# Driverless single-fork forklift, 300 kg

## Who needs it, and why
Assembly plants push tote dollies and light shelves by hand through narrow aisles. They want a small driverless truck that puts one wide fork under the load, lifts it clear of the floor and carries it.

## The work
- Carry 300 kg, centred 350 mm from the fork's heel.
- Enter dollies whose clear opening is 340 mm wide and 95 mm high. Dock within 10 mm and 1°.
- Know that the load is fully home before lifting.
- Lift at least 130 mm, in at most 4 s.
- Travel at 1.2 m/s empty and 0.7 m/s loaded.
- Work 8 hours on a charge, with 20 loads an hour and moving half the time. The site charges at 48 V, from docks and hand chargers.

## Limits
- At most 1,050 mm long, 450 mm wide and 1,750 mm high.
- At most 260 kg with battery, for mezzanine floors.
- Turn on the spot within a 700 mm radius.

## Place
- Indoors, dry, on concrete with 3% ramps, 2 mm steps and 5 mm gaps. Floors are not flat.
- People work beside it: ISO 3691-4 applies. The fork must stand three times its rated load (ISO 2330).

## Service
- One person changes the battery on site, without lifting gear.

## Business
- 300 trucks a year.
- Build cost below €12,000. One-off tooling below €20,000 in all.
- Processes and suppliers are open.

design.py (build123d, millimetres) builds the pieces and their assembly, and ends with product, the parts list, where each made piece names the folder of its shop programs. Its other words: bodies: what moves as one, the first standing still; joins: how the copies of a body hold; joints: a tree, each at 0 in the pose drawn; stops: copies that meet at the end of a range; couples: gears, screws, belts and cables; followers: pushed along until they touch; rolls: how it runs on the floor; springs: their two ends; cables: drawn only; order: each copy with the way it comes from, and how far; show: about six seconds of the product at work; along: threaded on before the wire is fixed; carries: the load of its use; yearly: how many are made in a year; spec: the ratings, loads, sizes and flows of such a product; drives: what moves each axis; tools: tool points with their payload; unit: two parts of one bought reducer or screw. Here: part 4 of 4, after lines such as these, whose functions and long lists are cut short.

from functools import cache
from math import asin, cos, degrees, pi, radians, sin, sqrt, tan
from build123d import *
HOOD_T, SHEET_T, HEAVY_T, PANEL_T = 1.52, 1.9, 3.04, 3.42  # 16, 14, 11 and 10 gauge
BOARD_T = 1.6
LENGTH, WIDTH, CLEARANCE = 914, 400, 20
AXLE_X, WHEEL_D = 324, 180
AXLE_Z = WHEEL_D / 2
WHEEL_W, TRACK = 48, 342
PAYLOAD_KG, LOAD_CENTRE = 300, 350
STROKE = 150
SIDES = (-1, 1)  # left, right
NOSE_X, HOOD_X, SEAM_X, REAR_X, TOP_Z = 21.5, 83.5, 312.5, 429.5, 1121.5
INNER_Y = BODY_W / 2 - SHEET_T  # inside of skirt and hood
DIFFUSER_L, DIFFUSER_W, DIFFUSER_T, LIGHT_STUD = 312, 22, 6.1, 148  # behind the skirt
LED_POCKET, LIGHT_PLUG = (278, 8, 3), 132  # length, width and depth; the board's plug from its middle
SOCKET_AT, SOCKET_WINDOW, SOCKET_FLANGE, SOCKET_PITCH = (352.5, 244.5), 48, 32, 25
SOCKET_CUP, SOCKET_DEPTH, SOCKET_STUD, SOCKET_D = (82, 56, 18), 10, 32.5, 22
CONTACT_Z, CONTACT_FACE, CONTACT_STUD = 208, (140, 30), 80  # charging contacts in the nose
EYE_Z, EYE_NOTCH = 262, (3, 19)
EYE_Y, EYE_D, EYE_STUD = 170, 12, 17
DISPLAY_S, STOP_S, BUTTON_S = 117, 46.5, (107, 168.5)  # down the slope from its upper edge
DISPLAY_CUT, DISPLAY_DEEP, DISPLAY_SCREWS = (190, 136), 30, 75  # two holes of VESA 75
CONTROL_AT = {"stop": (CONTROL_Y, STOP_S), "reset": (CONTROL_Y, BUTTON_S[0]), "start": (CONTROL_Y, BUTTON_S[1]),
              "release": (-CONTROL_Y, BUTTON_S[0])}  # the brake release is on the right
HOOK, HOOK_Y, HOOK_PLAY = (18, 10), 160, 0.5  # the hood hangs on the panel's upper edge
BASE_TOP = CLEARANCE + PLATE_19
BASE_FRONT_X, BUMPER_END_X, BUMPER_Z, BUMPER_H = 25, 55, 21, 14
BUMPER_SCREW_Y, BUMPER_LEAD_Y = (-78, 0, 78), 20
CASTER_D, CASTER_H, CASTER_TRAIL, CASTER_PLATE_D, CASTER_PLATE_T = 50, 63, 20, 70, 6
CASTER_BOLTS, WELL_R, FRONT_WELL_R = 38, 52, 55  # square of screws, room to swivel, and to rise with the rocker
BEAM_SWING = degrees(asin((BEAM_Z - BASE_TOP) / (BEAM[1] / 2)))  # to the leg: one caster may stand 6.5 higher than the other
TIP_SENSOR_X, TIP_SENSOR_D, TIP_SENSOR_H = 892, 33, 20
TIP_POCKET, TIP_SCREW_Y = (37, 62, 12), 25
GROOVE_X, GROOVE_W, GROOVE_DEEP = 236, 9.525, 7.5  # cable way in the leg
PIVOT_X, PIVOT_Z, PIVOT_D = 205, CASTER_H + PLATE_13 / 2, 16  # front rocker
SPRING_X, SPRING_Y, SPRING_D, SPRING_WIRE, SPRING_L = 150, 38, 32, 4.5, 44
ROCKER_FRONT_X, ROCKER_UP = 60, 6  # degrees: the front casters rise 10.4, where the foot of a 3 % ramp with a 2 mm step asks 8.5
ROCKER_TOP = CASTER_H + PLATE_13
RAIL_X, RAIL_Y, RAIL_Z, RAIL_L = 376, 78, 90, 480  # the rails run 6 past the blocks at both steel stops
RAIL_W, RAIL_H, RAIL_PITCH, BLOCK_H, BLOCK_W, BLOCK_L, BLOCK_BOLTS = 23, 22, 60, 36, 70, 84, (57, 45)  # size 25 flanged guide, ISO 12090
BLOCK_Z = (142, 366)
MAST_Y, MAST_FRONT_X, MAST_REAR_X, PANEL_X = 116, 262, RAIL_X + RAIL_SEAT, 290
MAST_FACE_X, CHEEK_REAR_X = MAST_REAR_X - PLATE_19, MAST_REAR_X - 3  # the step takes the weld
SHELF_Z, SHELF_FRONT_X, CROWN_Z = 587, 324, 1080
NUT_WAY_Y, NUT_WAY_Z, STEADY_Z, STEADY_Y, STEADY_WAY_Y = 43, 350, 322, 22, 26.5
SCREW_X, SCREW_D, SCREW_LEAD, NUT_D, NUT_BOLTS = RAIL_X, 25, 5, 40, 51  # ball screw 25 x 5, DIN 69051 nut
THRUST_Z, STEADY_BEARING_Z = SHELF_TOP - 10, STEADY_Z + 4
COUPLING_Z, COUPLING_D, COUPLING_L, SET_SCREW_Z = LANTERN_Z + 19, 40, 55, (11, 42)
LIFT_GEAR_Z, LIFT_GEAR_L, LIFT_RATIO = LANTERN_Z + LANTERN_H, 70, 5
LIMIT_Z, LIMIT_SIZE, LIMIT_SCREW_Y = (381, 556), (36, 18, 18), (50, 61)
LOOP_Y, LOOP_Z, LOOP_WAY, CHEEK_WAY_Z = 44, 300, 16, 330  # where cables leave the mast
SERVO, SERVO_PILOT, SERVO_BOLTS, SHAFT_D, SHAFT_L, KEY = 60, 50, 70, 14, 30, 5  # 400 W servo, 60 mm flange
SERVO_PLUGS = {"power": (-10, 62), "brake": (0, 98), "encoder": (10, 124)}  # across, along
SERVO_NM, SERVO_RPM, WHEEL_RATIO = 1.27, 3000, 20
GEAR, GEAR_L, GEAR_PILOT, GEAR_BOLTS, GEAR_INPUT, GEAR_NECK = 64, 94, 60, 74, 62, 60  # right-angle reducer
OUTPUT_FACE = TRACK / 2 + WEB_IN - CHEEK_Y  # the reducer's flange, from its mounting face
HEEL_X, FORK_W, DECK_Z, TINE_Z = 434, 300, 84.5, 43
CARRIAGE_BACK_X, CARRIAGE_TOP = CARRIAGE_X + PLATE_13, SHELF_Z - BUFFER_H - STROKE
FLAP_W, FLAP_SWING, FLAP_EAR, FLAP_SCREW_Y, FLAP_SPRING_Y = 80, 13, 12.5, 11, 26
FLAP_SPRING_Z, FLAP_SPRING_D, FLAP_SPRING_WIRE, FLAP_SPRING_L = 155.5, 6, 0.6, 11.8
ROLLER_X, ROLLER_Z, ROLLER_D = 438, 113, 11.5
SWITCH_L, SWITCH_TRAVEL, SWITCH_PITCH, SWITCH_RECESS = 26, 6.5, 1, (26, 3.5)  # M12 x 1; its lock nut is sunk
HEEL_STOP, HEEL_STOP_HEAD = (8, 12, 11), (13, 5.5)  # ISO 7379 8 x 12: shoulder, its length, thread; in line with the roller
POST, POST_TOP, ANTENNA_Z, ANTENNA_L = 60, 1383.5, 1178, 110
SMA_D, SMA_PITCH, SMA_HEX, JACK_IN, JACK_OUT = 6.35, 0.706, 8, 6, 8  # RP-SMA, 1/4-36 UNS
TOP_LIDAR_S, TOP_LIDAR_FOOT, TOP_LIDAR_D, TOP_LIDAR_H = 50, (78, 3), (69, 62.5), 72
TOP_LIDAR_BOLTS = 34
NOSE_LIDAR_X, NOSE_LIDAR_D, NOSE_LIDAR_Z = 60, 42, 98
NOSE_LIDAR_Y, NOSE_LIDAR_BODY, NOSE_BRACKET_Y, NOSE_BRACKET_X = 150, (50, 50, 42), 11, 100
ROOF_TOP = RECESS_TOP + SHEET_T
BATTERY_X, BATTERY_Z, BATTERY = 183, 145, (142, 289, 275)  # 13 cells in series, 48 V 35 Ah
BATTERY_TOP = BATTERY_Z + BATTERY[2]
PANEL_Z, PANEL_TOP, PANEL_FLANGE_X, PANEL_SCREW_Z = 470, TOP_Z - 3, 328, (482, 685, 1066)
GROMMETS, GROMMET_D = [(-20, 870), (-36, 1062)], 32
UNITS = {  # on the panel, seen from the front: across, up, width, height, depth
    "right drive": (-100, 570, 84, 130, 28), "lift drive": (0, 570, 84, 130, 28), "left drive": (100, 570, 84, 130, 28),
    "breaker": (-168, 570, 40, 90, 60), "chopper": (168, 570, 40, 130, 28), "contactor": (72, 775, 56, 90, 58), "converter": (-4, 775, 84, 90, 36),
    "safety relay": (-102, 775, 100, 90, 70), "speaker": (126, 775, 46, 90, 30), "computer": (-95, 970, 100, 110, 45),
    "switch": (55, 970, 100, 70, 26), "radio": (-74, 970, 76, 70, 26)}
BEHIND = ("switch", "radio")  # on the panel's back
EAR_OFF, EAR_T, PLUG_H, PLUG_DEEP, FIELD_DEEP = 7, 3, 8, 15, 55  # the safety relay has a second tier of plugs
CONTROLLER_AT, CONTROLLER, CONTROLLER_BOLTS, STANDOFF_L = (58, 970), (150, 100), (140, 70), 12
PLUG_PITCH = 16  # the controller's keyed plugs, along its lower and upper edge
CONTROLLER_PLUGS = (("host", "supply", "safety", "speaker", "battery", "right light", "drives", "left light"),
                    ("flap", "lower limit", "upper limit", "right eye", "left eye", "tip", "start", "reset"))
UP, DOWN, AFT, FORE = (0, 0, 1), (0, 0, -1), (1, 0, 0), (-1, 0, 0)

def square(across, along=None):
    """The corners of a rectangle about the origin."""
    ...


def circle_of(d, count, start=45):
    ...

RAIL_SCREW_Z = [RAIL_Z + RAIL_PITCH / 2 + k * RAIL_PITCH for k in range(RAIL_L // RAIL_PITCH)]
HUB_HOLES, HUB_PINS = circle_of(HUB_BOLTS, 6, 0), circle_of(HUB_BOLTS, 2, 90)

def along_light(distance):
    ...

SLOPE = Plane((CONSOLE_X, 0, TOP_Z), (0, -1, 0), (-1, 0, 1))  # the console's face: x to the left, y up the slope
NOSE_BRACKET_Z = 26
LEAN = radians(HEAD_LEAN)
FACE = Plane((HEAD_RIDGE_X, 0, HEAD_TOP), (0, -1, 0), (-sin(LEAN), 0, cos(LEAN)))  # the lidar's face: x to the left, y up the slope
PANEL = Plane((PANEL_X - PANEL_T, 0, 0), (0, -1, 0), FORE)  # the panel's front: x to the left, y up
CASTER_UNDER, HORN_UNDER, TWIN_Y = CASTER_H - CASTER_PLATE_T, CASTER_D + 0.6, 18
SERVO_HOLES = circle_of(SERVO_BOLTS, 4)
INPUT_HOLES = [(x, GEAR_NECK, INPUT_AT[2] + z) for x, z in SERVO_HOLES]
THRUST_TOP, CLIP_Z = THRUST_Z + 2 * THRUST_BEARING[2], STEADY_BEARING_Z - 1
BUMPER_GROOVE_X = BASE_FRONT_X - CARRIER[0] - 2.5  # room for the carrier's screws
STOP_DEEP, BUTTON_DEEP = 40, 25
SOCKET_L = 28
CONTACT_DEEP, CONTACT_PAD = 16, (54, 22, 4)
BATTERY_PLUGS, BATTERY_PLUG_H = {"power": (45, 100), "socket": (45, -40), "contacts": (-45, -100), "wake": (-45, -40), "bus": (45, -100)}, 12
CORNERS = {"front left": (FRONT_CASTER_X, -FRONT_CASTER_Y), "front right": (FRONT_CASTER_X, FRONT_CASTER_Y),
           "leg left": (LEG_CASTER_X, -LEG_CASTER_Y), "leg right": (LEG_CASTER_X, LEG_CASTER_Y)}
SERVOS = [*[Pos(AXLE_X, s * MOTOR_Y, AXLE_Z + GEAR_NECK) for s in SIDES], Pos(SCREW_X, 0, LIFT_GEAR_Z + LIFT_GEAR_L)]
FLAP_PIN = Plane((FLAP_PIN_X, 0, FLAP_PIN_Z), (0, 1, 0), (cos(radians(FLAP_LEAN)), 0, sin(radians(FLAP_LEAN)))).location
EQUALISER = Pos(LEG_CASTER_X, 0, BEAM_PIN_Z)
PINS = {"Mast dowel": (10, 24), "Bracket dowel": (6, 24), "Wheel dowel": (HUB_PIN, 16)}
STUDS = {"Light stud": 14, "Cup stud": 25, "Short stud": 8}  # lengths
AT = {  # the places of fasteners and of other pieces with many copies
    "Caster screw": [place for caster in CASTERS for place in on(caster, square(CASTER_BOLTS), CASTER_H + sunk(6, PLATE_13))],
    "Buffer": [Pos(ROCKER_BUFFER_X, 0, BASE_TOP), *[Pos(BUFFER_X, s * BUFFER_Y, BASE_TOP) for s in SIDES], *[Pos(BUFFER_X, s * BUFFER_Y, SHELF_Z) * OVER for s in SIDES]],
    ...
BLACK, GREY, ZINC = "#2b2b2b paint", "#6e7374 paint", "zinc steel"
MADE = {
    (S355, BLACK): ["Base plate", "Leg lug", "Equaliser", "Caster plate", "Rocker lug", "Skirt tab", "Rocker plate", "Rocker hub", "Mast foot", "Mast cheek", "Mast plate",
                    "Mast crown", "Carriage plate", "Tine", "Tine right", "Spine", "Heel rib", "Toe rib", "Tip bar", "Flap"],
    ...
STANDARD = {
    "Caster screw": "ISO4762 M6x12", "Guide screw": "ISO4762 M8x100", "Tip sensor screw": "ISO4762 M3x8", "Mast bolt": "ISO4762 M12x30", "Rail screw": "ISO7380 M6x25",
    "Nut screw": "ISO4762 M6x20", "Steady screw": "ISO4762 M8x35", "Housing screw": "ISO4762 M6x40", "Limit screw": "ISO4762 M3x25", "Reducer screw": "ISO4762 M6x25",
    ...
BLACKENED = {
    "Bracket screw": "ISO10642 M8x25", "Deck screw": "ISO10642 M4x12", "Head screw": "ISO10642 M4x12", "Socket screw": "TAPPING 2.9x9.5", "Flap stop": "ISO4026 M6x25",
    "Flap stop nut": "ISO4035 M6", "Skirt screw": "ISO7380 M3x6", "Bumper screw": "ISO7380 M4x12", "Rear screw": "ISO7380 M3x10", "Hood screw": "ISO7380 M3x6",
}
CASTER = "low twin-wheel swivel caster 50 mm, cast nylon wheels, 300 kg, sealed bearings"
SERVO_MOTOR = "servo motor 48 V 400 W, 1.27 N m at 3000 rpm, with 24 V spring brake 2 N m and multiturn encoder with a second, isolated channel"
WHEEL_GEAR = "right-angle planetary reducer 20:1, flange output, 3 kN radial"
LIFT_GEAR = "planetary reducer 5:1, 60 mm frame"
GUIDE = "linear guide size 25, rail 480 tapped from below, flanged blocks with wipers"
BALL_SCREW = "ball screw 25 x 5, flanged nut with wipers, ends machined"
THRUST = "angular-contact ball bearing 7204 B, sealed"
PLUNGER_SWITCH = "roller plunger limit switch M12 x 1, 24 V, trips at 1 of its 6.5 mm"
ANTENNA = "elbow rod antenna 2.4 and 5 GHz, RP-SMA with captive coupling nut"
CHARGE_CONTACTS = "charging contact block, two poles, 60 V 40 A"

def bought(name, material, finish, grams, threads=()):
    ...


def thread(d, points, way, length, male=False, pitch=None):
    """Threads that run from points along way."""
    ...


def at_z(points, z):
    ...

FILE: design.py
pieces = {
    **{name: {"folder": name.lower().replace(" ", "_"), "material": material, "finish": finish} for (material, finish), names in MADE.items() for name in names},
    **{name: {"bought": size} for name, size in STANDARD.items()},
    **{name: {"bought": size, "finish": "blackened steel"} for name, size in BLACKENED.items()},
    **{name: bought(f"spot weld stud M3 x {length} on a round plate of 12", "steel", "steel", 0.7 + length / 20, thread(3, [(0, 0, length)], DOWN, length - 1, True)) for name, length in STUDS.items()},
    **{name: bought(f"slotted spring pin ISO 8752 {d} x {length}", "spring steel", "blackened steel", round(d * d * length / 260, 1)) for name, (d, length) in PINS.items()},
    "Stud nut": bought("flanged lock nut M3 with nylon ring", "steel", ZINC, 0.7, thread(3, [(0, 0, 0)], UP, 4.4)),
    "Switch nut": bought("thin lock nut M12 x 1, 17 across flats", "brass", "nickel", 3, thread(12, [(0, 0, 0)], UP, 3, pitch=SWITCH_PITCH)),
    "Heel stop": bought("shoulder screw ISO 7379 8 x 12, M6", "steel", "blackened steel", 12, thread(6, [(0, 0, 0)], DOWN, HEEL_STOP[2], True)),
    "Equaliser pin": bought("hardened and ground dowel pin ISO 8734 12 x 70", "steel", "steel", 62),
    "Equaliser bush": bought("flanged bush ISO 3547 12 x 14 x 17, fibre-filled self-lubricating polymer, bore E10, 80 MPa", "PA6-GF30", "dark grey plastic", 1.2),
    "Wheel screw": {"bought": "ISO4762 M6x20", "finish": ZINC},
    "Caster top": bought(CASTER, "steel", "blackened steel", 190, thread(6, at_z(square(CASTER_BOLTS), CASTER_H), DOWN, CASTER_PLATE_T)),
    "Caster horn": bought(CASTER, "steel", "#262626 paint", 290),
    "Caster wheel": bought(CASTER, "PA6", "#262626 plastic", 160),
    "Pivot bush": bought("flanged sintered bronze bush 16 x 20 x 20", "sintered bronze", "bronze", 20),
    "Buffer": bought("rubber buffer 20 x 25 with M6 stud", "rubber NR", "black rubber", 14, thread(6, [(0, 0, 0)], DOWN, 12, True)),
    "Grommet": bought("open cable grommet for a 32 hole", "rubber EPDM", "black rubber", 3),
    "Cable bush": bought("ribbed push-in cable bush for a 40 hole", "PA6", "black plastic", 5),
    "Relief grommet": bought("split strain-relief grommet for a 16 hole and a 4 mm cable", "rubber EPDM", "black rubber", 4),
    "Wire saddle": bought("self-adhesive wire saddle 24 x 30", "PA6", "white plastic", 2),
    "Groove strip": bought("self-adhesive cover tape 25 x 0.5", "PVC", "#2b2b2b plastic", 8),
    "Battery pad": bought("self-adhesive foam pad 30 x 40 x 5", "foam", "black rubber", 1),
    "Display gasket": bought("self-adhesive foam gasket for the touch panel, 3 thick", "foam", "black rubber", 1.5),
    "Rail": bought(GUIDE, "steel", "steel", 1480, thread(6, [(0, 0, z - RAIL_Z) for z in RAIL_SCREW_Z], AFT, 12)),
    "Rail block": bought(GUIDE, "steel", "steel", 590, thread(8, [(BLOCK_H, *point) for point in square(*BLOCK_BOLTS)], FORE, 13.9)),
    "Ball screw": bought(BALL_SCREW, "steel", "steel", 1100, thread(20, [(0, 0, THRUST_TOP + 12)], DOWN, 14, True, 1)),
    "Ball nut": bought(BALL_SCREW, "steel", "steel", 380),
    "Steady circlip": bought("circlip DIN 471 17 x 1", "spring steel", "blackened steel", 1),
    "Thrust inner ring": bought(THRUST, "steel", "steel", 40),
    "Thrust outer ring": bought(THRUST, "steel", "steel", 70),
    "Lock nut": bought("self-locking bearing nut KMK 4, M20 x 1", "steel", "blackened steel", 30, thread(20, [(0, 0, 0)], UP, 9.5, pitch=1)),
    "Coupling": bought("jaw coupling 40 x 55, bores 14 with keyways, 17 N m", "aluminium", "aluminium", 150, thread(5, [(-COUPLING_D / 2, 0, z) for z in SET_SCREW_Z], AFT, 13)),
    "Lift reducer": bought(LIFT_GEAR, "steel", "blackened steel", 750, thread(5, at_z(SERVO_HOLES, LIFT_GEAR_L), DOWN, 12)),
    "Lift shaft": bought(LIFT_GEAR, "steel", "steel", 230),
    "Lift pinion": bought(LIFT_GEAR, "steel", "steel", 90),
    "Wheel reducer": bought(WHEEL_GEAR, "steel", "#3a3c40 paint", 2100, thread(6, at_z(circle_of(GEAR_BOLTS, 4), 0), DOWN, 16) + thread(5, INPUT_HOLES, (0, -1, 0), 12)),
    "Output bearing": bought(WHEEL_GEAR, "steel", "steel", 130),
    "Output seal": bought(WHEEL_GEAR, "rubber NBR", "black rubber", 15),
    "Wheel shaft": bought(WHEEL_GEAR, "steel", "steel", 950, thread(6, at_z(HUB_HOLES, OUTPUT_FACE), DOWN, 10)),
    "Wheel pinion": bought(WHEEL_GEAR, "steel", "steel", 120),
    "Servo stator": bought(SERVO_MOTOR, "aluminium", "#222222 paint", 900),
    "Servo rotor": bought(SERVO_MOTOR, "steel", "steel", 480),
    "Servo brake": bought(SERVO_MOTOR, "steel", "aluminium", 450),
    "Servo encoder": bought(SERVO_MOTOR, "PBT-GF30", "black plastic", 90),
    "Limit switch": bought("inductive proximity switch 18 x 18 x 36, 24 V PNP, 5 mm", "PBT-GF30", "#e8b400 plastic", 40),
    "Load switch": bought(PLUNGER_SWITCH, "steel", "blackened steel", 16, thread(12, [(0, 0, 0)], DOWN, SWITCH_L, True, SWITCH_PITCH)),
    "Switch plunger": bought(PLUNGER_SWITCH, "steel", "blackened steel", 10),
    "Top lidar": bought("3D lidar 360 degrees, Ethernet, 24 V 8 W", "PC", "#0b3d5e plastic", 400, thread(4, at_z(square(TOP_LIDAR_BOLTS), 0), UP, 8)),
    "Nose lidar": bought("2D safety laser scanner 270 degrees, PL d, two OSSD outputs, switched fields, Ethernet, 24 V 4 W", "PC", "#151515 plastic", 170,
                         thread(3, [(NOSE_LIDAR_BODY[0] / 2, s * NOSE_BRACKET_Y, NOSE_BRACKET_Z) for s in SIDES], FORE, 8)),
    "Tip sensor": bought("miniature laser scanner for the fork tip, warning output and two self-tested stop outputs, 24 V 2 W", "PC", "#4c4c4c plastic", 50),
    "Photo sensor": bought("diffuse photoelectric sensor 24 V PNP", "ABS", "#9a9a9a plastic", 20),
    "Bumper": bought("snap-on safety edge, two channels, 24 V", "rubber EPDM", "#2e2e2e rubber", 150),
    "Bumper carrier": bought("carrier rail of the safety edge, 300 long, drilled", "aluminium", "black anodised aluminium", 30),
    "Antenna": bought(ANTENNA, "ABS", "#2a2a2a plastic", 16),
    "Antenna nut": bought(ANTENNA, "brass", "black paint", 2, thread(SMA_D, [(0, 0, 2.5)], UP, JACK_OUT - 1.5, pitch=SMA_PITCH)),
    "Antenna jack": bought("front-mount RP-SMA bulkhead jack with pigtail", "brass", "nickel", 4,
                           thread(SMA_D, [(0, 0, 0)], DOWN, JACK_IN, True, SMA_PITCH) + thread(SMA_D, [(0, 0, 2)], UP, JACK_OUT - 2, True, SMA_PITCH)),
    "Display": bought("7 inch touch panel, Ethernet, 24 V 7 W", "ABS", "#161616 plastic", 600, thread(4, [(s * DISPLAY_SCREWS / 2, 0, -DISPLAY_DEEP) for s in SIDES], UP, 9)),
    "Stop button": bought("emergency stop button 22 mm, 40 mushroom, 2 NC, 24 V", "PA6", "#c4201c plastic", 45, thread(22, [(0, 0, 0)], DOWN, 14, True, 1)),
    "Push button": bought("flat steel push button 22 mm, two contacts, 24 V", "stainless steel", "stainless steel", 30, thread(22, [(0, 0, 0)], DOWN, 14, True, 1)),
    "Ring nut": bought("panel nut M22 x 1", "brass", "nickel", 6, thread(22, [(0, 0, 0)], UP, 4, pitch=1)),
    "Charge socket": bought("flanged charging socket with lid, two poles, 60 V 30 A", "PA6", "#141414 plastic", 35),
    "Contact block": bought(CHARGE_CONTACTS, "PA6-GF30 V0", "black plastic", 120),
    "Contact pad": bought(CHARGE_CONTACTS, "copper", "copper", 42),
    "Battery": bought("lithium NMC battery pack 48 V 35 Ah, 100 A peak, with protection (BMS), thermistor, wake input, switched and fused charge inlets, and CAN", "steel", "#26335a paint", 15000),
    "Servo drive": bought("servo drive 48 V, 15 A, 35 A peak, 24 V logic supply, CANopen, quick stop, safe torque off, 24 V brake output with release input", "aluminium", "black anodised aluminium", 450),
    "Breaker": bought("two-pole DC isolator 60 V with a lockable rotary handle, and circuit breakers of 40 A and 6 A", "PA6", "#c4201c plastic", 320),
    "Brake chopper": bought("brake chopper 56 V with resistor, 50 W mean, 1500 W for a second", "aluminium", "black anodised aluminium", 260),
    "Contactor": bought("DC contactor 48 V 100 A with precharge resistor and mirror contact, coil 24 V 4 W", "PA6", "#3c3c3c plastic", 430),
    "Converter": bought("DC converter 48 V to 24 V 8 A, fused outputs", "aluminium", "aluminium", 480),
    "Safety relay": bought("configurable two-channel safety relay PL e, 24 V 6 W, with monitored reset, contactor feedback, speed monitor for two encoders and delayed outputs",
                           "PA6", "#e8c400 plastic", 520),
    "Speaker": bought("voice alarm speaker 24 V 3 W", "ABS", "black plastic", 120),
    "Computer": bought("fanless navigation computer 24 V 25 W", "aluminium", "aluminium", 800),
    "Network switch": bought("eight-port Ethernet switch 24 V 4 W, passive power on its ports", "steel", "#30405a paint", 260),
    "Radio": bought("roaming Wi-Fi client 24 V 4 W", "aluminium", "#30405a paint", 200),
}


def copies(name, *numbers):
    """The copies with these numbers, or all that AT places."""
    return [f"{name}-{n}" for n in numbers or range(1, len(AT[name]) + 1)]


def one_each(*names, n=1):
    return [f"{name}-{n}" for name in names]


def span(first, count):
    return range(first, first + count)


NAMES = ("left", "right")
WAYS = {"left": (0, -1, 0), "right": (0, 1, 0)}
LEFT, RIGHT = WAYS.values()
bodies = {
    "frame": ["Base plate-1"],
    "rocker": [*one_each("Rocker plate", "Rocker hub"), *copies("Pivot bush", 1, 2), *copies("Caster top", 1, 2), *copies("Caster screw", *span(1, 8))],
    "equaliser": ["Equaliser-1", *copies("Caster plate", 1, 2), *copies("Equaliser bush", 1, 2), *copies("Caster top", 3, 4), *copies("Caster screw", *span(9, 8))],
    **{f"{corner} horn": [f"Caster horn-{n}"] for n, corner in enumerate(CORNERS, 1)},
    **{f"{corner} caster": [f"Caster wheel-{n}"] for n, corner in enumerate(CORNERS, 1)},
    **{f"{side} wheel": [*one_each("Wheel core", "Wheel tread", "Wheel shaft", n=n), *copies("Wheel dowel", 2 * n - 1, 2 * n), *copies("Wheel screw", *span(6 * n - 5, 6))]
       for n, side in enumerate(NAMES, 1)},
    **{f"{side} rotor": one_each("Servo rotor", "Wheel pinion", n=n) for n, side in enumerate(NAMES, 1)},
    "fork": [*one_each("Carriage plate", "Spine", "Heel rib", "Tip bar", "Deck", "Hinge block", "Load switch", "Switch nut", "Ball nut", "Nut block"), *one_each("Tine", "Tine right"), *copies("Toe rib", 1, 2),
             *copies("Rail block", 1, 2, 3, 4), *copies("Flap spring", 1, 2),
             *[copy for name in ("Carriage screw", "Heel stop", "Deck screw", "Hinge screw", "Flap pin", "Flap stop", "Flap stop nut", "Nut screw") for copy in copies(name)]],
    "lift screw": [*one_each("Ball screw", "Steady inner ring", "Steady circlip", "Lock nut", "Coupling", "Lift shaft"), *copies("Thrust inner ring", 1, 2), *copies("Coupling screw")],
    "lift rotor": ["Servo rotor-3", "Lift pinion-1"],
    "flap": ["Flap-1"],
    "plunger": ["Switch plunger-1"],
}


def joined(kind, first, *others):
    return [[first, other, kind] for other in others]


# Frames are MAG welded; the carriage has a 4 mm fillet along the front of each shank, and is stitched and dressed behind. Skirt, hood and head are TIG welded and dressed.
# The hood's tabs and the studs are spot welded.
joins = [
    *joined("weld", "Base plate-1", *[copy for name in ("Leg lug", "Rocker lug", "Skirt tab") for copy in copies(name, 1, 2)]),
    *joined("weld", "Equaliser-1", *copies("Caster plate", 1, 2)),
    *joined("weld", "Rocker plate-1", "Rocker hub-1"),
    *[join for n in (1, 2) for join in joined("weld", f"Mast cheek-{n}", *one_each("Mast foot", "Mast plate", "Mast crown"))],
    *joined("weld", "Mast plate-1", "Mast foot-1"),
    *[join for n, tine in enumerate(one_each("Tine", "Tine right"), 1) for join in joined("weld", tine, "Carriage plate-1", "Heel rib-1", f"Toe rib-{n}")],
    *joined("weld", "Spine-1", "Heel rib-1", "Toe rib-1", "Toe rib-2", "Tip bar-1"),
    *joined("weld", "Post-1", "Post flange-1", "Post cap-1"),
    *[join for piece in ("Head floor-1", "Head roof-1") for join in joined("weld", piece, "Head side-1", "Head side right-1")],
    *joined("weld", "Head floor-1", "Head roof-1"),
    *joined("weld", "Skirt-1", "Apron-1", "Nose top-1", "Recess roof-1", "Hood tab-1", "Hood tab-2"),
    *joined("weld", "Recess floor-1", "Skirt-1", "Apron-1"),
    *[join for n in (1, 2) for join in joined("weld", f"Recess wall-{n}", "Recess floor-1", "Recess roof-1")],
    *joined("weld", "Console-1", "Hood-1", *copies("Hood hook", 1, 2)),
    *joined("press", "Equaliser-1", *copies("Equaliser bush", 1, 2)),
    *joined("press", "Equaliser pin-1", *copies("Leg lug", 1, 2)),
    *joined("press", "Mast plate-1", *copies("Shelf dowel"), *copies("Steady dowel")),
    *joined("snap", "Bumper carrier-1", "Bumper-1"),
    *joined("press", "Rocker hub-1", *copies("Pivot bush", 1, 2)),
    *joined("snap", "Rocker pin-1", *copies("Pivot clip", 1, 2)),
    *joined("press", "Base plate-1", *copies("Mast dowel")),
    *joined("press", "Ball screw-1", "Steady inner ring-1", *copies("Thrust inner ring", 1, 2)),
    *joined("snap", "Ball screw-1", "Steady circlip-1"),
    *[join for n in (1, 2) for join in (*joined("press", f"Mast cheek-{n}", *copies("Bracket dowel", 2 * n - 1, 2 * n)),
                                        *joined("press", f"Wheel shaft-{n}", *copies("Wheel dowel", 2 * n - 1, 2 * n)),
                                        *joined("overmould", f"Wheel tread-{n}", f"Wheel core-{n}"))],
    *joined("press", "Hinge block-1", *copies("Flap pin")),
    *joined("press", "Electrical panel-1", *copies("Standoff")),
    *joined("press", "Head floor-1", *copies("Head nut")),
    *joined("press", "Battery stand-1", *copies("Strap nut", 1, 2, 3, 4)),
    *[[f"Battery strap-{n}", f"Strap nut-{n + 4}", "press"] for n in (1, 2)],
    *[[wall, bush, "press"] for wall, bush in zip([*copies("Mast cheek", 1, 2), "Mast crown-1", "Post cap-1"], copies("Cable bush"))],
    *joined("press", "Mast plate-1", "Relief grommet-1"),
    *joined("glue", "Base plate-1", "Groove strip-1"),
    *joined("glue", "Electrical panel-1", *copies("Wire saddle")),
    *joined("glue", "Battery crossbar-1", *copies("Battery pad", 1, 2)),
    *joined("glue", "Console-1", "Display gasket-1"),
    *joined("weld", "Recess roof-1", *copies("Short stud", 7, 8, 9, 10)),
    *joined("weld", "Skirt-1", *copies("Light stud"), *copies("Cup stud"), *copies("Short stud", 1, 2)),
    *joined("weld", "Rear cover-1", *copies("Short stud", 3, 4, 5, 6)),
]


def hinge(name, parent, at, axis, **more):
    return {"name": name, "type": "hinge", "on": parent, "moves": name, "at": list(at), "axis": list(axis), **more}


joints = [
    *[hinge(f"{side} wheel", "frame", (AXLE_X, s * TRACK / 2, AXLE_Z), RIGHT) for s, side in zip(SIDES, NAMES)],
    *[hinge(f"{side} rotor", "frame", servo.position, UP) for servo, side in zip(SERVOS, NAMES)],
    {"name": "lift", "type": "slide", "on": "frame", "moves": "fork", "at": [RAIL_X, 0, sum(BLOCK_Z) / 2], "axis": list(UP), "range": [0, STROKE]},
    hinge("lift screw", "frame", (SCREW_X, 0, THRUST_Z), UP),
    hinge("lift rotor", "frame", SERVOS[2].position, UP),
    hinge("rocker", "frame", (PIVOT_X, 0, PIVOT_Z), RIGHT, range=[0, ROCKER_UP]),  # preloaded on its buffer, it gives way to a step or ramp while the drive wheels keep 0.9 kN
    hinge("equaliser", "frame", EQUALISER.position, AFT, range=[-BEAM_SWING, BEAM_SWING]),  # the floor sets it
    *[hinge(f"{corner} horn", "rocker" if corner.startswith("front") else "equaliser", (x, y, CASTER_UNDER), UP) for corner, (x, y) in CORNERS.items()],
    *[hinge(f"{corner} caster", f"{corner} horn", (x + CASTER_TRAIL, y, CASTER_D / 2), RIGHT) for corner, (x, y) in CORNERS.items()],
    hinge("flap", "fork", FLAP_PIN.position, RIGHT, range=[0, FLAP_SWING]),
    {"name": "plunger", "type": "slide", "on": "fork", "moves": "plunger", "at": [CARRIAGE_BACK_X, 0, ROLLER_Z], "axis": list(FORE), "range": [0, SWITCH_TRAVEL]},
]


# ---------------------------------------------------------------- order of assembly
def put(what, way=None, travel=0, **more):
    step = {"put": [what] if isinstance(what, str) else list(what), **more}
    return {**step, "from": list(way), "travel": travel} if way else step


def group(name, *steps):
    return {"group": name, "steps": list(steps)}


def both_sides(name, count, travel):
    """The first count copies from the left, and the others from the right."""
    return [put(copies(name, *span(1 + k * count, count)), way, travel) for k, way in enumerate((LEFT, RIGHT))]


def from_within(name, count):
    """Through the skirt's open rear, onto its left wall and then its right."""
    return [put(copies(name, *span(1 + k * count, count)), path=[[0, -35 * s, 0], [420, 0, 0]]) for k, s in enumerate(SIDES)]


def caster(n):
    return one_each("Caster top", "Caster horn", "Caster wheel", n=n)


def servo_steps(n):
    return [put(one_each("Servo stator", "Servo rotor", "Servo brake", "Servo encoder", n=n), path=[[0, 0, SHAFT_L + 2], [-120, 0, 0]]),
            *[put(copies("Flange screw", first, first + 1), path=[[0, 0, 18], [0, 13 * s, 0], [-150, 0, 0]]) for first, s in ((4 * n - 3, 1), (4 * n - 1, -1))]]


def drive_steps(n, bracket):
    side = NAMES[n - 1]
    way, pair = WAYS[side], (2 * n - 1, 2 * n)
    return [group(f"{side} drive", put([*one_each("Wheel reducer", "Wheel shaft", "Wheel pinion", "Output seal", n=n), *copies("Output bearing", *pair)]), put(bracket, way, 70),
                  put(copies("Reducer screw", *span(4 * n - 3, 4)), way, 30), put(copies("Wheel dowel", *pair), way, 20)),
            put(copies("Bracket dowel", *pair), way, 30), put(f"@{side} drive", way, 120), put(copies("Bracket screw", *span(5 * n - 4, 5)), way, 30), *servo_steps(n),
            group(f"{side} wheel", put(f"Wheel core-{n}"), put(f"Wheel tread-{n}", way, 50)), put(f"@{side} wheel", way, 60), put(copies("Wheel screw", *span(6 * n - 5, 6)), way, 30)]


OUT_OF_SLOPE, INTO_SLOPE, OUT_OF_FACE, INTO_FACE = SLOPE.z_dir, -SLOPE.z_dir, FACE.z_dir, -FACE.z_dir
order = [
    put("Base plate-1"), put([*copies("Leg lug", 1, 2), *copies("Rocker lug", 1, 2), *copies("Skirt tab", 1, 2)], UP, 40),
    group("equaliser", put("Equaliser-1"), put(copies("Caster plate", 1, 2), UP, 30), put("Equaliser bush-1", FORE, 25), put("Equaliser bush-2", AFT, 25),
          put(caster(3), DOWN, 20), put(caster(4), DOWN, 20), put(copies("Caster screw", *span(9, 8)), UP, 20)),
    put("@equaliser", UP, 80), put("Equaliser pin-1", AFT, 140),
    put([*copies("Buffer", 1, 2, 3), *copies("Mast dowel"), "Tip sensor-1", "Groove strip-1"], UP, 35), put(copies("Tip sensor screw"), UP, 15),
    group("rocker", put("Rocker plate-1"), put("Rocker hub-1", AFT, 30), *both_sides("Pivot bush", 1, 25), put(caster(1), DOWN, 20), put(caster(2), DOWN, 20),
          put(copies("Caster screw", *span(1, 8)), UP, 20)),
    put("@rocker", UP, 100), put("Rocker pin-1", LEFT, 170), put(copies("Pivot clip", 1, 2), UP, 25),
    put(copies("Rocker spring", 1, 2), UP, 50), put(copies("Spring guide", 1, 2), UP, 90), put(copies("Guide screw"), UP, 105),

    group("mast", put("Mast foot-1"), put("Mast plate-1", UP, 30), *both_sides("Mast cheek", 1, 30), put("Mast crown-1", UP, 30)),
    put("@mast", UP, 80), put(copies("Mast bolt", 1, 2, 3, 4), path=[[0, 0, 60], [-30, 0, 0], [0, 0, 1100]]),
    put(copies("Mast bolt", 5, 6, 7, 8), path=[[0, 0, 60], [100, 0, 0]]), put([*copies("Shelf dowel"), *copies("Steady dowel")], AFT, 30),
    # The screw gets both its bearings on the bench press, each by its inner ring with the screw's other end on the table, and goes into the mast as a unit.
    group("thrust", put("Mast shelf-1"), put("Bearing housing-1", UP, 45), *[put(one_each("Thrust inner ring", "Thrust outer ring", n=n), UP, 35) for n in (1, 2)]),
    group("screw", put(["Ball screw-1", "Ball nut-1"]), put("Nut block-1", UP, 300), put(copies("Nut screw"), DOWN, 25), put("@thrust", UP, 110), put("Lock nut-1", UP, 45),
          put(one_each("Steady inner ring", "Steady outer ring"), DOWN, 20), put("Steady circlip-1", DOWN, 10), put("Steady block-1", DOWN, 25),
          put("Coupling-1", UP, 30), put("Coupling screw-1", FORE, 30), put("Motor lantern-1", UP, 80), put(copies("Housing screw"), UP, 120)),
    put("@screw", AFT, 130), put(copies("Shelf screw"), FORE, 35), put(copies("Steady screw"), AFT, 40),
    # Each rail is clamped to its seat's left shoulder while its screws are tightened, from the middle outward.
    put(["Rail-1", *copies("Rail block", 1, 2)], AFT, 70), put(["Rail-2", *copies("Rail block", 3, 4)], AFT, 70), put(copies("Rail screw"), FORE, 30),
    put(copies("Buffer", 4, 5), path=[[0, 0, -15], [60, 0, 0]]),
    put(one_each("Lift reducer", "Lift shaft", "Lift pinion"), path=[[0, 0, 40], [120, 0, 0]]), put(copies("Flange screw", 13, 14, 16), path=[[0, 0, 18], [120, 0, 0]]),
    put("Flange screw-15", path=[[0, 0, 18], [-120, 0, 0]]), put("Coupling screw-2", FORE, 120), *servo_steps(3),
    put(copies("Limit switch", 1, 2), FORE, 30), put(copies("Limit screw"), FORE, 30),
    *both_sides("Cable bush", 1, 25), put("Cable bush-3", DOWN, 25), put("Relief grommet-1", FORE, 20),

    group("switch", put(one_each("Load switch", "Switch plunger")), put("Switch nut-1", FORE, 30)),
    group("fork", put("Spine-1"), put("Heel rib-1", FORE, 30), *both_sides("Toe rib", 1, 30), put("Tine-1", LEFT, 30), put("Tine right-1", RIGHT, 30), put("Tip bar-1", AFT, 30), put("Carriage plate-1", FORE, 50),
          put("Deck-1", UP, 70), put(copies("Deck screw"), UP, 15), put("Hinge block-1", AFT, 20), put(copies("Hinge screw"), FORE, 25), put("@switch", AFT, 40),
          put(copies("Flap stop"), AFT, 30), put([*copies("Flap stop nut"), *copies("Heel stop"), *copies("Flap spring", 1, 2)], AFT, 20), put("Flap-1", AFT, 30), *both_sides("Flap pin", 1, 20)),

    # The fork rests on its buffers, pushed to the right against its left blocks, while its screws go in. It is run through its stroke before the drive units cover the rails' screws.
    put("@fork", path=[[4, 0, 0], [0, 0, 70], [120, 0, 0]]), put(copies("Carriage screw", *span(1, 16)), AFT, 20), put(copies("Carriage screw", *span(17, 4)), AFT, 20),
    *drive_steps(1, "Drive bracket-1"), *drive_steps(2, "Drive bracket right-1"),

    group("stand", put("Battery stand-1"), put(copies("Strap nut", 1, 2), RIGHT, 10), put(copies("Strap nut", 3, 4), LEFT, 10)),
    put("@stand", UP, 120), put(copies("Stand screw"), UP, 20),
    *[step for n, side in enumerate(NAMES, 1) for step in (group(f"{side} strap", put(f"Battery strap-{n}"), put(f"Strap nut-{n + 4}", DOWN, 10)), put(f"@{side} strap", WAYS[side], 40))],
    *both_sides("Strap screw", 2, 12),
    group("panel", put("Electrical panel-1"), put([*copies("Standoff"), *copies("Wire saddle")], AFT, 15), put(copies("Grommet", 1, 2), FORE, 10),
          put([*copies("Servo drive", 1, 2, 3), *one_each("Breaker", "Brake chopper", "Contactor", "Converter", "Safety relay", "Speaker", "Computer", "Controller board")], FORE, 20),
          put(copies("Board screw"), FORE, 10), put("Controller shield-1", FORE, 40), put(copies("Unit screw", *span(1, 20), 25, 26), FORE, 12),
          put(one_each("Network switch", "Radio"), AFT, 20), put(copies("Unit screw", *span(21, 4)), AFT, 12)),
    put("@panel", FORE, 120), put(copies("Panel screw"), FORE, 15),

    group("post", put("Post flange-1"), put("Post-1", UP, 20), put("Post cap-1", UP, 20)),
    put("@post", UP, 30), put(copies("Post screw"), UP, 20), put("Cable bush-4", UP, 25), *both_sides("Antenna jack", 1, 15),
    *[put(one_each("Antenna", "Antenna nut", n=n), WAYS[side], 10) for n, side in enumerate(NAMES, 1)],
    group("head", put("Head floor-1"), put(copies("Head nut"), UP, 10), put("Head side-1", LEFT, 30), put("Head side right-1", RIGHT, 30), put("Head roof-1", OUT_OF_FACE, 30),
          put("Top lidar-1", OUT_OF_FACE, 20), put(copies("Top lidar screw"), INTO_FACE, 12)),
    put("@head", UP, 20), put(copies("Head screw"), DOWN, 15),

    *[group(f"{side} lidar", put(f"Nose lidar-{n}"), put(f"Lidar bracket-{n}", AFT, 10), put(copies("Nose lidar screw", 2 * n - 1, 2 * n), AFT, 12)) for n, side in enumerate(NAMES, 1)],
    group("recess", put("Recess floor-1"), put(copies("Recess wall", 1, 2), UP, 20), put("Recess roof-1", UP, 20), put(copies("Short stud", 7, 8, 9, 10), UP, 10)),
    group("skirt", put("Skirt-1"), put("Apron-1", FORE, 50), put("@recess", AFT, 420), put("Nose top-1", OUT_OF_SLOPE, 30), *from_within("Hood tab", 1),
          *from_within("Light stud", 2), put(copies("Cup stud"), path=[[0, 15, 0], [150, 0, 0]]), put(copies("Short stud", 1, 2), AFT, 420),
          *[put(f"@{side} lidar", path=[[0, 0, 50], [400, 0, 0]]) for side in NAMES], put(copies("Stud nut", 13, 14, 15, 16), path=[[0, 0, 10], [400, 0, 0]]),
          put(["Contact block-1", *copies("Contact pad", 1, 2)], AFT, 420), put(copies("Stud nut", 7, 8), AFT, 420),
          *from_within("Diffuser", 1), *from_within("Light board", 1), *from_within("Stud nut", 2),
          put("Socket cup-1", path=[[0, 30, 0], [150, 0, 0]]), put(copies("Stud nut", 5, 6), path=[[0, 15, 0], [150, 0, 0]]), put("Charge socket-1", LEFT, 45), put(copies("Socket screw"), LEFT, 15)),
    put("@skirt", FORE, 430), *both_sides("Skirt screw", 3, 12), put("Bumper carrier-1", FORE, 20), put(copies("Bumper screw"), FORE, 20), put("Bumper-1", FORE, 60),
    group("rear", put("Rear cover-1"), put(copies("Short stud", 3, 4, 5, 6), FORE, 15), put(copies("Photo sensor", 1, 2), FORE, 15), put(copies("Stud nut", 9, 10, 11, 12), FORE, 10)),
    put("@rear", AFT, 130), put(copies("Rear screw"), AFT, 15),
    put("Battery-1", path=[[0, 0, 175], [-260, 0, 0]]), group("crossbar", put("Battery crossbar-1"), put(copies("Battery pad", 1, 2), DOWN, 10)),
    put("@crossbar", path=[[0, 0, 40], [-200, 0, 0]]), put(copies("Crossbar screw"), UP, 20),
    group("hood", put("Hood-1"), put("Console-1", UP, 30), put(copies("Hood hook", 1, 2), AFT, 30), put("Display gasket-1", OUT_OF_SLOPE, 10),
          put(["Display-1", "Stop button-1", *copies("Push button", 1, 2, 3)], OUT_OF_SLOPE, 45), put(copies("Ring nut", 1, 2, 3, 4), INTO_SLOPE, 45), put("Display yoke-1", INTO_SLOPE, 35), put(copies("Yoke screw"), INTO_SLOPE, 12)),
    put("@hood", path=[[0, 0, HOOK[1]], [-240, 0, 0]]), *both_sides("Hood screw", 3, 12),
]

# ---------------------------------------------------------------- cables
# 48 V, 25 A running and 70 A for seconds: battery (2 x 6 mm2) > isolator and 40 A breaker > contactor with precharge > three servo drives (2 x 4 mm2 each) and the brake chopper.
# 48 V, 4 A: isolator and 6 A breaker > converter (2 x 1 mm2). The isolator is turned and locked from outside.
# Charging, 54.6 V 20 A: nose contacts and side socket > the pack's fused inlets (2 x 4 mm2), which stay dead until a charger is there.
# The start button's second contact wakes the pack, and so does a hand charger in the socket, which runs the 24 V rail when the pack is flat. Neither pole lies on the frame.
# 24 V, 5.5 of 8 A, live in every stop: converter > controller (1.5 A fuse), safety relay, computer, the switch, whose ports feed lidars, display and radio,
# and each of the three drives, for its logic, its encoder and its brake (0.6 A).
# Each servo: motor lead (4 x 1.5 mm2, 11 A, 33 A peak), brake lead (24 V 0.4 A) and encoder lead, all to its own drive. The lift's current is held to twice rated.
# The drives share one bus cable: CAN, quick stop, two torque-off channels, and the wheel brakes' release.
# Into the safety relay, each by its own lead: stop button, bumper edge, the stop outputs of both nose scanners and of the tip scanner, the wheel encoders' second channels,
# the reset button (monitored; its second contact tells the controller), the release button, and, in the coil's four-core lead, the contactor's mirror contact.
# Out of it: quick stop at once, so that the motors brake (stop category 1); at standstill, or after 1 s at most, torque-off, which drops the brakes, and the contactor; its state > controller.
# After stop button, bumper or overspeed it stays open until reset is pressed and let go. A scanner's stop ends 2 s after its field is clear.
# It holds the truck to 1.4 m/s nose first and 0.3 m/s fork first, and picks the scanners' fields by speed and direction. At 1.7 m/s2, with 0.15 s to react and 0.2 m to spare,
# they reach 1 m ahead of the nose and 0.3 m behind the tip; the tip's is muted only under 0.05 m/s, to enter a load. Loaded, the truck runs at 0.8 m/s, and takes floor steps at 0.3 or more.
# While the release button is held, 24 V lifts both wheel brakes, past the drives' logic and with torque off, and the truck can be pushed.
# Held together with reset, it instead lets the truck creep off a pressed bumper, or lower its fork, from the display.
# Controller outputs: both light strips, speaker. Inputs: load switch, two lift limits, the tip's warning, start and reset. CAN: drives, battery.
# The console's leads hang in service loops, so that the hood comes forward far enough to unplug them.
# There is no fan: the drives give their heat to the panel, and air rises from the wheel arches to the rear cover's slots.
POWER, SIGNAL, NETWORK, SAFETY = "orange rubber", "grey rubber", "green rubber", "yellow rubber"
LOW, HIGH = 11, 20  # depth of the power and the signal layer, ahead of the panel


def rounded_way(d, corners, body="frame"):
    """Points and directions along straight runs, with bends of a little over three diameters' radius."""
    points = [Vector(corner) for corner in corners]
    ways = [(b - a).normalized() for a, b in zip(points, points[1:])]
    stops = [(points[0], ways[0])]
    for point, before, after in zip(points[1:], ways, ways[1:]):
        reach = 3.25 * d * tan(radians(before.get_angle(after) / 2))
        stops += [(point - before * reach, before), (point + after * reach, after)]
    return [[body, list(point), list(way)] for point, way in (*stops, (points[-1], ways[-1]))]


def lead(d, finish, *corners):
    return {"d": d, "finish": finish, "through": rounded_way(d, corners)}


def ahead(u, z, deep):
    """A point in front of the panel."""
    return PANEL.from_local_coords((u, z, deep))


def plug(unit, du, edge, deep=PLUG_DEEP):
    """A unit's plug on its lower (-1) or upper (1) edge; for the controller, du is the plug's name."""
    if unit == "controller":
        row = CONTROLLER_PLUGS[edge > 0]
        return ahead(CONTROLLER_AT[0] + (row.index(du) - 3.5) * PLUG_PITCH, CONTROLLER_AT[1] + edge * CONTROLLER[1] / 2, STANDOFF_L + 2)
    u, z, _, high, _ = UNITS[unit]
    return ahead(u + du, z + edge * (high / 2 + PLUG_H), -PANEL_T - deep if unit in BEHIND else deep)


def at_height(point, z):
    return Vector(point.X, point.Y, z)


def link(d, finish, a, b, z):
    """From plug to plug along the level z."""
    return lead(d, finish, a, at_height(a, z), at_height(b, z), b)


def riser(d, finish, a, z, u, deep, *rest):
    """From a plug along the level z to the panel's side, and on from there."""
    return lead(d, finish, a, at_height(a, z), ahead(u, z, deep), *rest)


def through_panel(a, k):
    """From a plug up through the upper grommet, in the k-th of its eight places, to the way down behind the panel."""
    du, dz = circle_of(18, 8, 0)[k]
    u, z = GROMMETS[1][0] + du, GROMMETS[1][1] + dz
    return [a, at_height(a, z), ahead(u, z, PANEL_X - PANEL_T - a.X + 2), Vector(AXLE_X + 3 + dz / 2, -u, z)]


def down_behind(name, k, y, z):
    """From the controller's plug down to the height z, between panel and mast."""
    way = through_panel(plug("controller", name, 1), k)
    return [*way, at_height(way[-1], 880), Vector(PANEL_X + 18, y, 740), Vector(PANEL_X + 18, y, z)]


def servo_leads(servo, drive, *across):
    """Motor, brake and encoder leads; the lift's pass down behind the panel and round its lower edge."""
    leads = []
    for (which, (y, z)), d, finish, du in zip(SERVO_PLUGS.items(), (7, 4, 5), (POWER, SIGNAL, NETWORK), across):
        start, end = (servo * Pos(-SERVO / 2 - 10, y, z)).position, plug(drive, du, -1, HIGH + 1)
        if drive == "lift drive":
            x, low = PANEL_X + 22, PANEL_Z - 16
            way = [(x, start.Y, start.Z), (x, start.Y, 760), (x + 1, end.Y, 660), (x + 1, end.Y, low), at_height(end, low)]
        else:
            x = PANEL_X - 30
            way = [(x, start.Y, start.Z), (x, start.Y, 340), at_height(end, 450)]
        leads.append(lead(d, finish, start, *way, end))
    return leads


def battery_plug(name, z=BATTERY_TOP + BATTERY_PLUG_H):
    return Vector(BATTERY_X + BATTERY_PLUGS[name][0], BATTERY_PLUGS[name][1], z)


def light_lead(s, name, z):
    x, high = along_light(LIGHT_PLUG)
    return riser(4, SIGNAL, plug("controller", name, -1), z, -s * 166, 68, ahead(-s * 166, high, 68), (x, s * 166, high), (x, s * (INNER_Y - DIFFUSER_T - BOARD_T - 6), high))


def eye_lead(s, name, k):
    return lead(4, SIGNAL, *down_behind(name, k, s * 84, 420), (AXLE_X + 4, s * 84, CHEEK_WAY_Z + 6), (AXLE_X + 4, s * EYE_Y, CHEEK_WAY_Z + 6), (AXLE_X + 46, s * EYE_Y, EYE_Z),
                (REAR_X - SHEET_T - 24, s * EYE_Y, EYE_Z))


def limit_lead(name, k, y, z):
    x, end = MAST_FACE_X - LIMIT_SIZE[2] / 2, NUT_WAY_Y + LIMIT_SIZE[0]
    return lead(4, SIGNAL, *down_behind(name, k, y, z), (x, y, z), (x, end, z))


def nose_lidar_lead(s, du):
    start, x, y = plug("switch", du, -1), PANEL_X + 9, s * (NOSE_LIDAR_Y + 4)
    return lead(5, NETWORK, start, at_height(start, 890), (x, s * 72, 720), (x, s * 72, 420), (AXLE_X - 5, s * 72, CHEEK_WAY_Z - 5), (AXLE_X - 5, y, CHEEK_WAY_Z - 5),
                (AXLE_X - 70, y, 212), (NOSE_LIDAR_X, y, 198), (NOSE_LIDAR_X, y, ROOF_TOP + NOSE_LIDAR_BODY[2]))


def scanner_lead(s, du, z):
    """From the safety relay down beside the battery to a nose scanner."""
    x, y = NOSE_LIDAR_X - 14, s * (NOSE_LIDAR_Y + 5)
    return riser(4, SAFETY, field_plug(du, -1), z, -y, 74, ahead(-y, 230, 74), (x, y, 230), (x, y, ROOF_TOP + NOSE_LIDAR_BODY[2]))


def field_plug(du, edge):
    return plug("safety relay", du, edge, FIELD_DEEP)


def between_drives(du, z, u):
    """From the safety relay down through the gap between two drives."""
    start = field_plug(du, -1)
    return [start, at_height(start, z), ahead(u, z, 27), ahead(u, 440, 27)]


def along_leg(y):
    return [(GROOVE_X + 4, y, 100), (GROOVE_X + 4, y, GROOVE_Z), (TIP_SENSOR_X - TIP_POCKET[0] / 2 + 0.5, y, GROOVE_Z)]


def service_loop(start, low, x, y, z):
    """From a point behind the console down to the height low, and up again to z."""
    turn = start - SLOPE.z_dir * 9
    return [start, turn, at_height(turn, low), Vector(x, y, low), Vector(x, y, z)]


def button_lead(name, dy, loop, *rest, finish=SIGNAL):
    """From a button through its service loop, over to the next point and down from there."""
    (y, s), stop = CONTROL_AT[name], name == "stop"
    way = service_loop(SLOPE.from_local_coords((-y - dy, -s, -(STOP_DEEP if stop else BUTTON_DEEP))), *loop)
    return lead(5 if stop else 4, finish, *way, at_height(rest[0], way[-1].Z), *rest)


def antenna_lead(s, du):
    end, y = plug("radio", du, 1), s * 10
    return lead(3, SIGNAL, (AXLE_X, s * (POST / 2 - JACK_IN), ANTENNA_Z), (AXLE_X, y, ANTENNA_Z), (AXLE_X, y, CROWN_Z - 12 + 4 * s), (end.X + 6, end.Y, 1040 + 4 * s), at_height(end, 1024), end)


def into_switch(way, du, z):
    end = plug("switch", du, 1)
    return lead(5, NETWORK, *way, (end.X + 8, end.Y, z), at_height(end, z - 24), end)


def load_switch_lead():
    """Gripped in the mast plate, it hangs in a loop ahead of the carriage, which rolls up as the fork rises."""
    tail, low, r = CARRIAGE_BACK_X - SWITCH_L, ROLLER_Z - 42, LOOP_Y / 2
    x, near = MAST_REAR_X + 13, tail - 13
    fixed = rounded_way(4, [*down_behind("flap", 6, LOOP_Y, LOOP_Z), (x, LOOP_Y, LOOP_Z), (x, LOOP_Y, LOOP_Z - 20)])
    loop = [["fork", [x, LOOP_Y, low + r], list(DOWN)], ["fork", [(x + near) / 2, r, low], list(LEFT)]]
    return {"d": 4, "finish": SIGNAL, "through": fixed + loop + rounded_way(4, [(near, 0, low + r), (near, 0, ROLLER_Z), (tail, 0, ROLLER_Z)], "fork")}


GROOVE_Z, LIDAR_PLUG = BASE_TOP - GROOVE_DEEP + 2.2, FACE.from_local_coords((0, -TOP_LIDAR_S, -14))
DISPLAY_PLUG = SLOPE.from_local_coords((GROMMETS[1][0], -DISPLAY_S - 45, -DISPLAY_DEEP))
SOCKET_Y = SOCKET_DEPTH + SOCKET_L - 6 - INNER_Y
cables = [
    link(10, POWER, plug("breaker", -13, -1), battery_plug("power"), 476),
    link(8, POWER, plug("breaker", 13, 1, LOW), plug("contactor", -24, -1, LOW), 695),
    link(5, POWER, plug("breaker", -13, 1, LOW), plug("converter", -36, -1, LOW), 704),
    link(7, POWER, plug("contactor", 13, -1, LOW), plug("left drive", 35, 1, LOW), 670),
    link(7, POWER, plug("contactor", -7.5, -1, LOW), plug("lift drive", 12, 1, LOW), 672),
    link(7, POWER, plug("contactor", -15.5, -1, LOW), plug("right drive", 35, 1, LOW), 684),
    link(5, POWER, plug("contactor", 23, -1, LOW), plug("chopper", 13, 1, LOW), 690),
    lead(8, POWER, (NOSE_X + SHEET_T + CONTACT_DEEP, -50, CONTACT_Z), (75, -50, CONTACT_Z), (85, -168, CONTACT_Z + 6), (138, -168, 270), (138, -168, 462), battery_plug("contacts", 462), battery_plug("contacts")),
    lead(8, POWER, (SOCKET_AT[0] - SOCKET_D / 2, SOCKET_Y, SOCKET_AT[1]), (205, SOCKET_Y, SOCKET_AT[1]), (205, SOCKET_Y, 490), battery_plug("socket", 490), battery_plug("socket")),
    *servo_leads(SERVOS[0], "left drive", -12, -24, -35), *servo_leads(SERVOS[1], "right drive", 35, 24, 12), *servo_leads(SERVOS[2], "lift drive", 14, -12, -20),

    lead(5, POWER, plug("converter", 22, 1, STANDOFF_L + 2), plug("controller", "supply", -1)),
    link(4, POWER, plug("converter", -28, -1, HIGH), plug("safety relay", 40, -1, HIGH), 706),
    link(4, POWER, plug("converter", 36, -1, HIGH), plug("left drive", -20, 1, HIGH), 690),
    lead(4, POWER, plug("converter", 24, -1, HIGH), plug("lift drive", 20, 1, HIGH)),
    link(4, POWER, plug("converter", -12, -1, HIGH), plug("right drive", 14, 1, HIGH), 690),
    link(4, POWER, plug("converter", -36, 1, LOW), plug("computer", 20, -1, LOW), 862),
    lead(4, POWER, plug("converter", -16, 1), ahead(*GROMMETS[0], PLUG_DEEP), ahead(*GROMMETS[0], -PANEL_T - PLUG_DEEP), at_height(plug("switch", -40, -1), GROMMETS[0][1]), plug("switch", -40, -1)),

    button_lead("stop", 0, (930, 206, -128, 990), field_plug(42, 1), finish=SAFETY),
    button_lead("reset", -4, (860, 176, -112, 948), field_plug(28, 1), finish=SAFETY),
    button_lead("release", 0, (860, 166, 120, 950), field_plug(-40, 1), finish=SAFETY),
    lead(3, SAFETY, *between_drives(-8, 684, -45), (274, 40, 380), (274, 40, 200), (274, BUMPER_LEAD_Y, 150), (250, BUMPER_LEAD_Y, 100), (250, BUMPER_LEAD_Y, 48),
         (BASE_FRONT_X + 14, BUMPER_LEAD_Y, 48), (BASE_FRONT_X + 14, BUMPER_LEAD_Y, 28), (BUMPER_GROOVE_X, BUMPER_LEAD_Y, 28)),
    scanner_lead(-1, 44, 700), scanner_lead(1, -12, 700),
    lead(4, SAFETY, *between_drives(-20, 668, -53), (282, 48, 380), (282, 48, 330), (282, 2.2, 150), *along_leg(2.2)),
    link(4, SAFETY, plug("left drive", -10, 1, HIGH), field_plug(32, -1), 680),
    lead(4, SAFETY, plug("right drive", -14, 1, HIGH), plug("safety relay", -12, -1, HIGH)),
    lead(5, SAFETY, plug("safety relay", -32, -1, HIGH), plug("right drive", -34, 1, HIGH)),
    link(5, SAFETY, plug("safety relay", 44, 1, HIGH), plug("contactor", 16, 1, HIGH), 845),
    riser(4, SAFETY, plug("safety relay", 8, 1, HIGH), 853, CONTROLLER_AT[0] - 1.5 * PLUG_PITCH, HIGH + 1, plug("controller", "safety", -1)),

    riser(5, SIGNAL, plug("controller", "drives", -1), 888, 158, HIGH, ahead(158, 662, HIGH), at_height(plug("left drive", 14, 1, HIGH), 662), plug("left drive", 14, 1, HIGH)),
    link(5, SIGNAL, plug("left drive", -30, 1, HIGH), plug("lift drive", 32, 1, HIGH), 662),
    link(5, SIGNAL, plug("lift drive", -14, 1, HIGH), plug("right drive", 28, 1, HIGH), 662),
    riser(4, SIGNAL, plug("controller", "battery", -1), 880, 184, 36, ahead(184, 455, 36), battery_plug("bus", 455), battery_plug("bus")),
    link(4, SIGNAL, plug("controller", "host", -1), plug("computer", 42, -1, HIGH), 892),
    link(4, SIGNAL, plug("controller", "speaker", -1), plug("speaker", -14, 1, HIGH), 868),
    light_lead(-1, "left light", 900), light_lead(1, "right light", 898),
    button_lead("reset", 4, (905, 226, -114, 1050), plug("controller", "reset", 1)),
    button_lead("start", 4, (880, 230, -98, 1042), plug("controller", "start", 1)),
    button_lead("start", -4, (760, 120, -120, 860), battery_plug("wake")),
    load_switch_lead(), limit_lead("lower limit", 7, 98, LIMIT_Z[0]), limit_lead("upper limit", 0, 104, LIMIT_Z[1]), eye_lead(1, "right eye", 1), eye_lead(-1, "left eye", 2),
    lead(4, SIGNAL, *down_behind("tip", 3, -42, 330), (PANEL_X + 18, -2.2, 150), *along_leg(-2.2)),

    into_switch(through_panel(plug("computer", -12, 1), 4), -38, 1053),
    into_switch([*service_loop(DISPLAY_PLUG, 890, 222, -GROMMETS[1][0], GROMMETS[1][1]), (AXLE_X + 12, -GROMMETS[1][0], GROMMETS[1][1])], -16, 1054),
    into_switch([LIDAR_PLUG, (AXLE_X, 0, LIDAR_PLUG.Z - (AXLE_X - LIDAR_PLUG.X) / tan(LEAN)), (AXLE_X, 0, CROWN_Z - 12)], 20, 1058),
    nose_lidar_lead(-1, 36), nose_lidar_lead(1, -14),
    link(5, NETWORK, plug("radio", 20, -1), plug("switch", -28, -1), 900),
    antenna_lead(-1, 20), antenna_lead(1, -20),
]

WHEEL_EFFICIENCY, LIFT_EFFICIENCY = 0.88, 0.75
WHEEL_NM = round(SERVO_NM * WHEEL_RATIO * WHEEL_EFFICIENCY)
LIFT_N = round(SERVO_NM * LIFT_RATIO * LIFT_EFFICIENCY * 2000 * pi / SCREW_LEAD, -2)
product = {
    "name": "Single-fork autonomous forklift, 300 kg",
    "yearly": 300,
    "pieces": pieces,
    "bodies": bodies,
    "joins": joins,
    "joints": joints,
    "stops": [{"joint": "lift", "at": 0, "between": ["Carriage plate-1", "Buffer-2"]}, {"joint": "lift", "at": STROKE, "between": ["Carriage plate-1", "Buffer-4"]},
              {"joint": "rocker", "at": 0, "between": ["Rocker plate-1", "Buffer-1"]}, {"joint": "rocker", "at": ROCKER_UP, "between": ["Rocker plate-1", "Spring guide-1"]},
              *[{"joint": "equaliser", "at": s * BEAM_SWING, "between": ["Equaliser-1", "Base plate-1"]} for s in SIDES],
              {"joint": "flap", "at": 0, "between": ["Flap-1", "Hinge block-1"]}, {"joint": "flap", "at": FLAP_SWING, "between": ["Flap-1", "Flap stop-1"]}],
    "couples": [*[{"follows": f"{side} rotor", "drive": f"{side} wheel", "ratio": s * WHEEL_RATIO, "between": [f"Wheel pinion-{n}", f"Wheel shaft-{n}"], "unit": True}
                  for n, (s, side) in enumerate(zip(SIDES, NAMES), 1)],
                {"follows": "lift screw", "drive": "lift", "ratio": -360 / SCREW_LEAD, "between": ["Ball screw-1", "Ball nut-1"], "unit": True},
                {"follows": "lift rotor", "drive": "lift screw", "ratio": LIFT_RATIO, "between": ["Lift pinion-1", "Lift shaft-1"], "unit": True}],
    "followers": [{"joint": "plunger", "between": ["Switch plunger-1", "Flap-1"], "toward": -1}],
    "springs": [*[{"copy": f"Rocker spring-{n}", "from": ["rocker", [SPRING_X, s * SPRING_Y, ROCKER_TOP]], "to": ["frame", [SPRING_X, s * SPRING_Y, ROCKER_TOP + SPRING_L]]}
                  for n, s in enumerate(SIDES, 1)],
                *[{"copy": f"Flap spring-{n}", "from": ["fork", [CARRIAGE_BACK_X, s * FLAP_SPRING_Y, FLAP_SPRING_Z]],
                   "to": ["flap", [CARRIAGE_BACK_X + FLAP_SPRING_L, s * FLAP_SPRING_Y, FLAP_SPRING_Z]]} for n, s in enumerate(SIDES, 1)]],
    "rolls": {"along": list(AFT), "wheels": [*[[f"{side} wheel", f"Wheel tread-{n}"] for n, side in enumerate(NAMES, 1)],
                                             *[[f"{corner} caster", f"Caster wheel-{n}"] for n, corner in enumerate(CORNERS, 1)]]},
    "drives": [*[{"joint": f"{side} wheel", "by": [f"Servo stator-{n}", f"Servo rotor-{n}"], "rated": WHEEL_NM, "peak": 3 * WHEEL_NM, "speed": SERVO_RPM * 6 / WHEEL_RATIO, "brake": True}
                 for n, side in enumerate(NAMES, 1)],
               {"joint": "lift", "by": ["Servo stator-3", "Servo rotor-3"], "rated": LIFT_N, "peak": 2 * LIFT_N, "speed": SERVO_RPM / 60 / LIFT_RATIO * SCREW_LEAD, "brake": True}],
    "tools": [{"on": "Deck-1", "at": [HEEL_X + LOAD_CENTRE, 0, DECK_Z], "payload_kg": PAYLOAD_KG}],
    "carries": [{"on": ["Deck-1"], "newtons": round(PAYLOAD_KG * 9.81)}],
    "cables": cables,
    "order": order,
    "show": [{"light": True, "seconds": 0.4}, {"move": {"roll": 400}, "seconds": 1.2}, {"move": {"flap": FLAP_SWING}, "seconds": 0.3}, {"move": {"lift": STROKE}, "seconds": 1.8},
             {"move": {"roll": 0}, "seconds": 1.2}, {"move": {"lift": 0}, "seconds": 1.4}, {"move": {"flap": 0}, "seconds": 0.3}],
    "spec": {"size": [LENGTH, WIDTH, 1576], "grams": 230000, "volts": 48, "run_hours": 8},
}
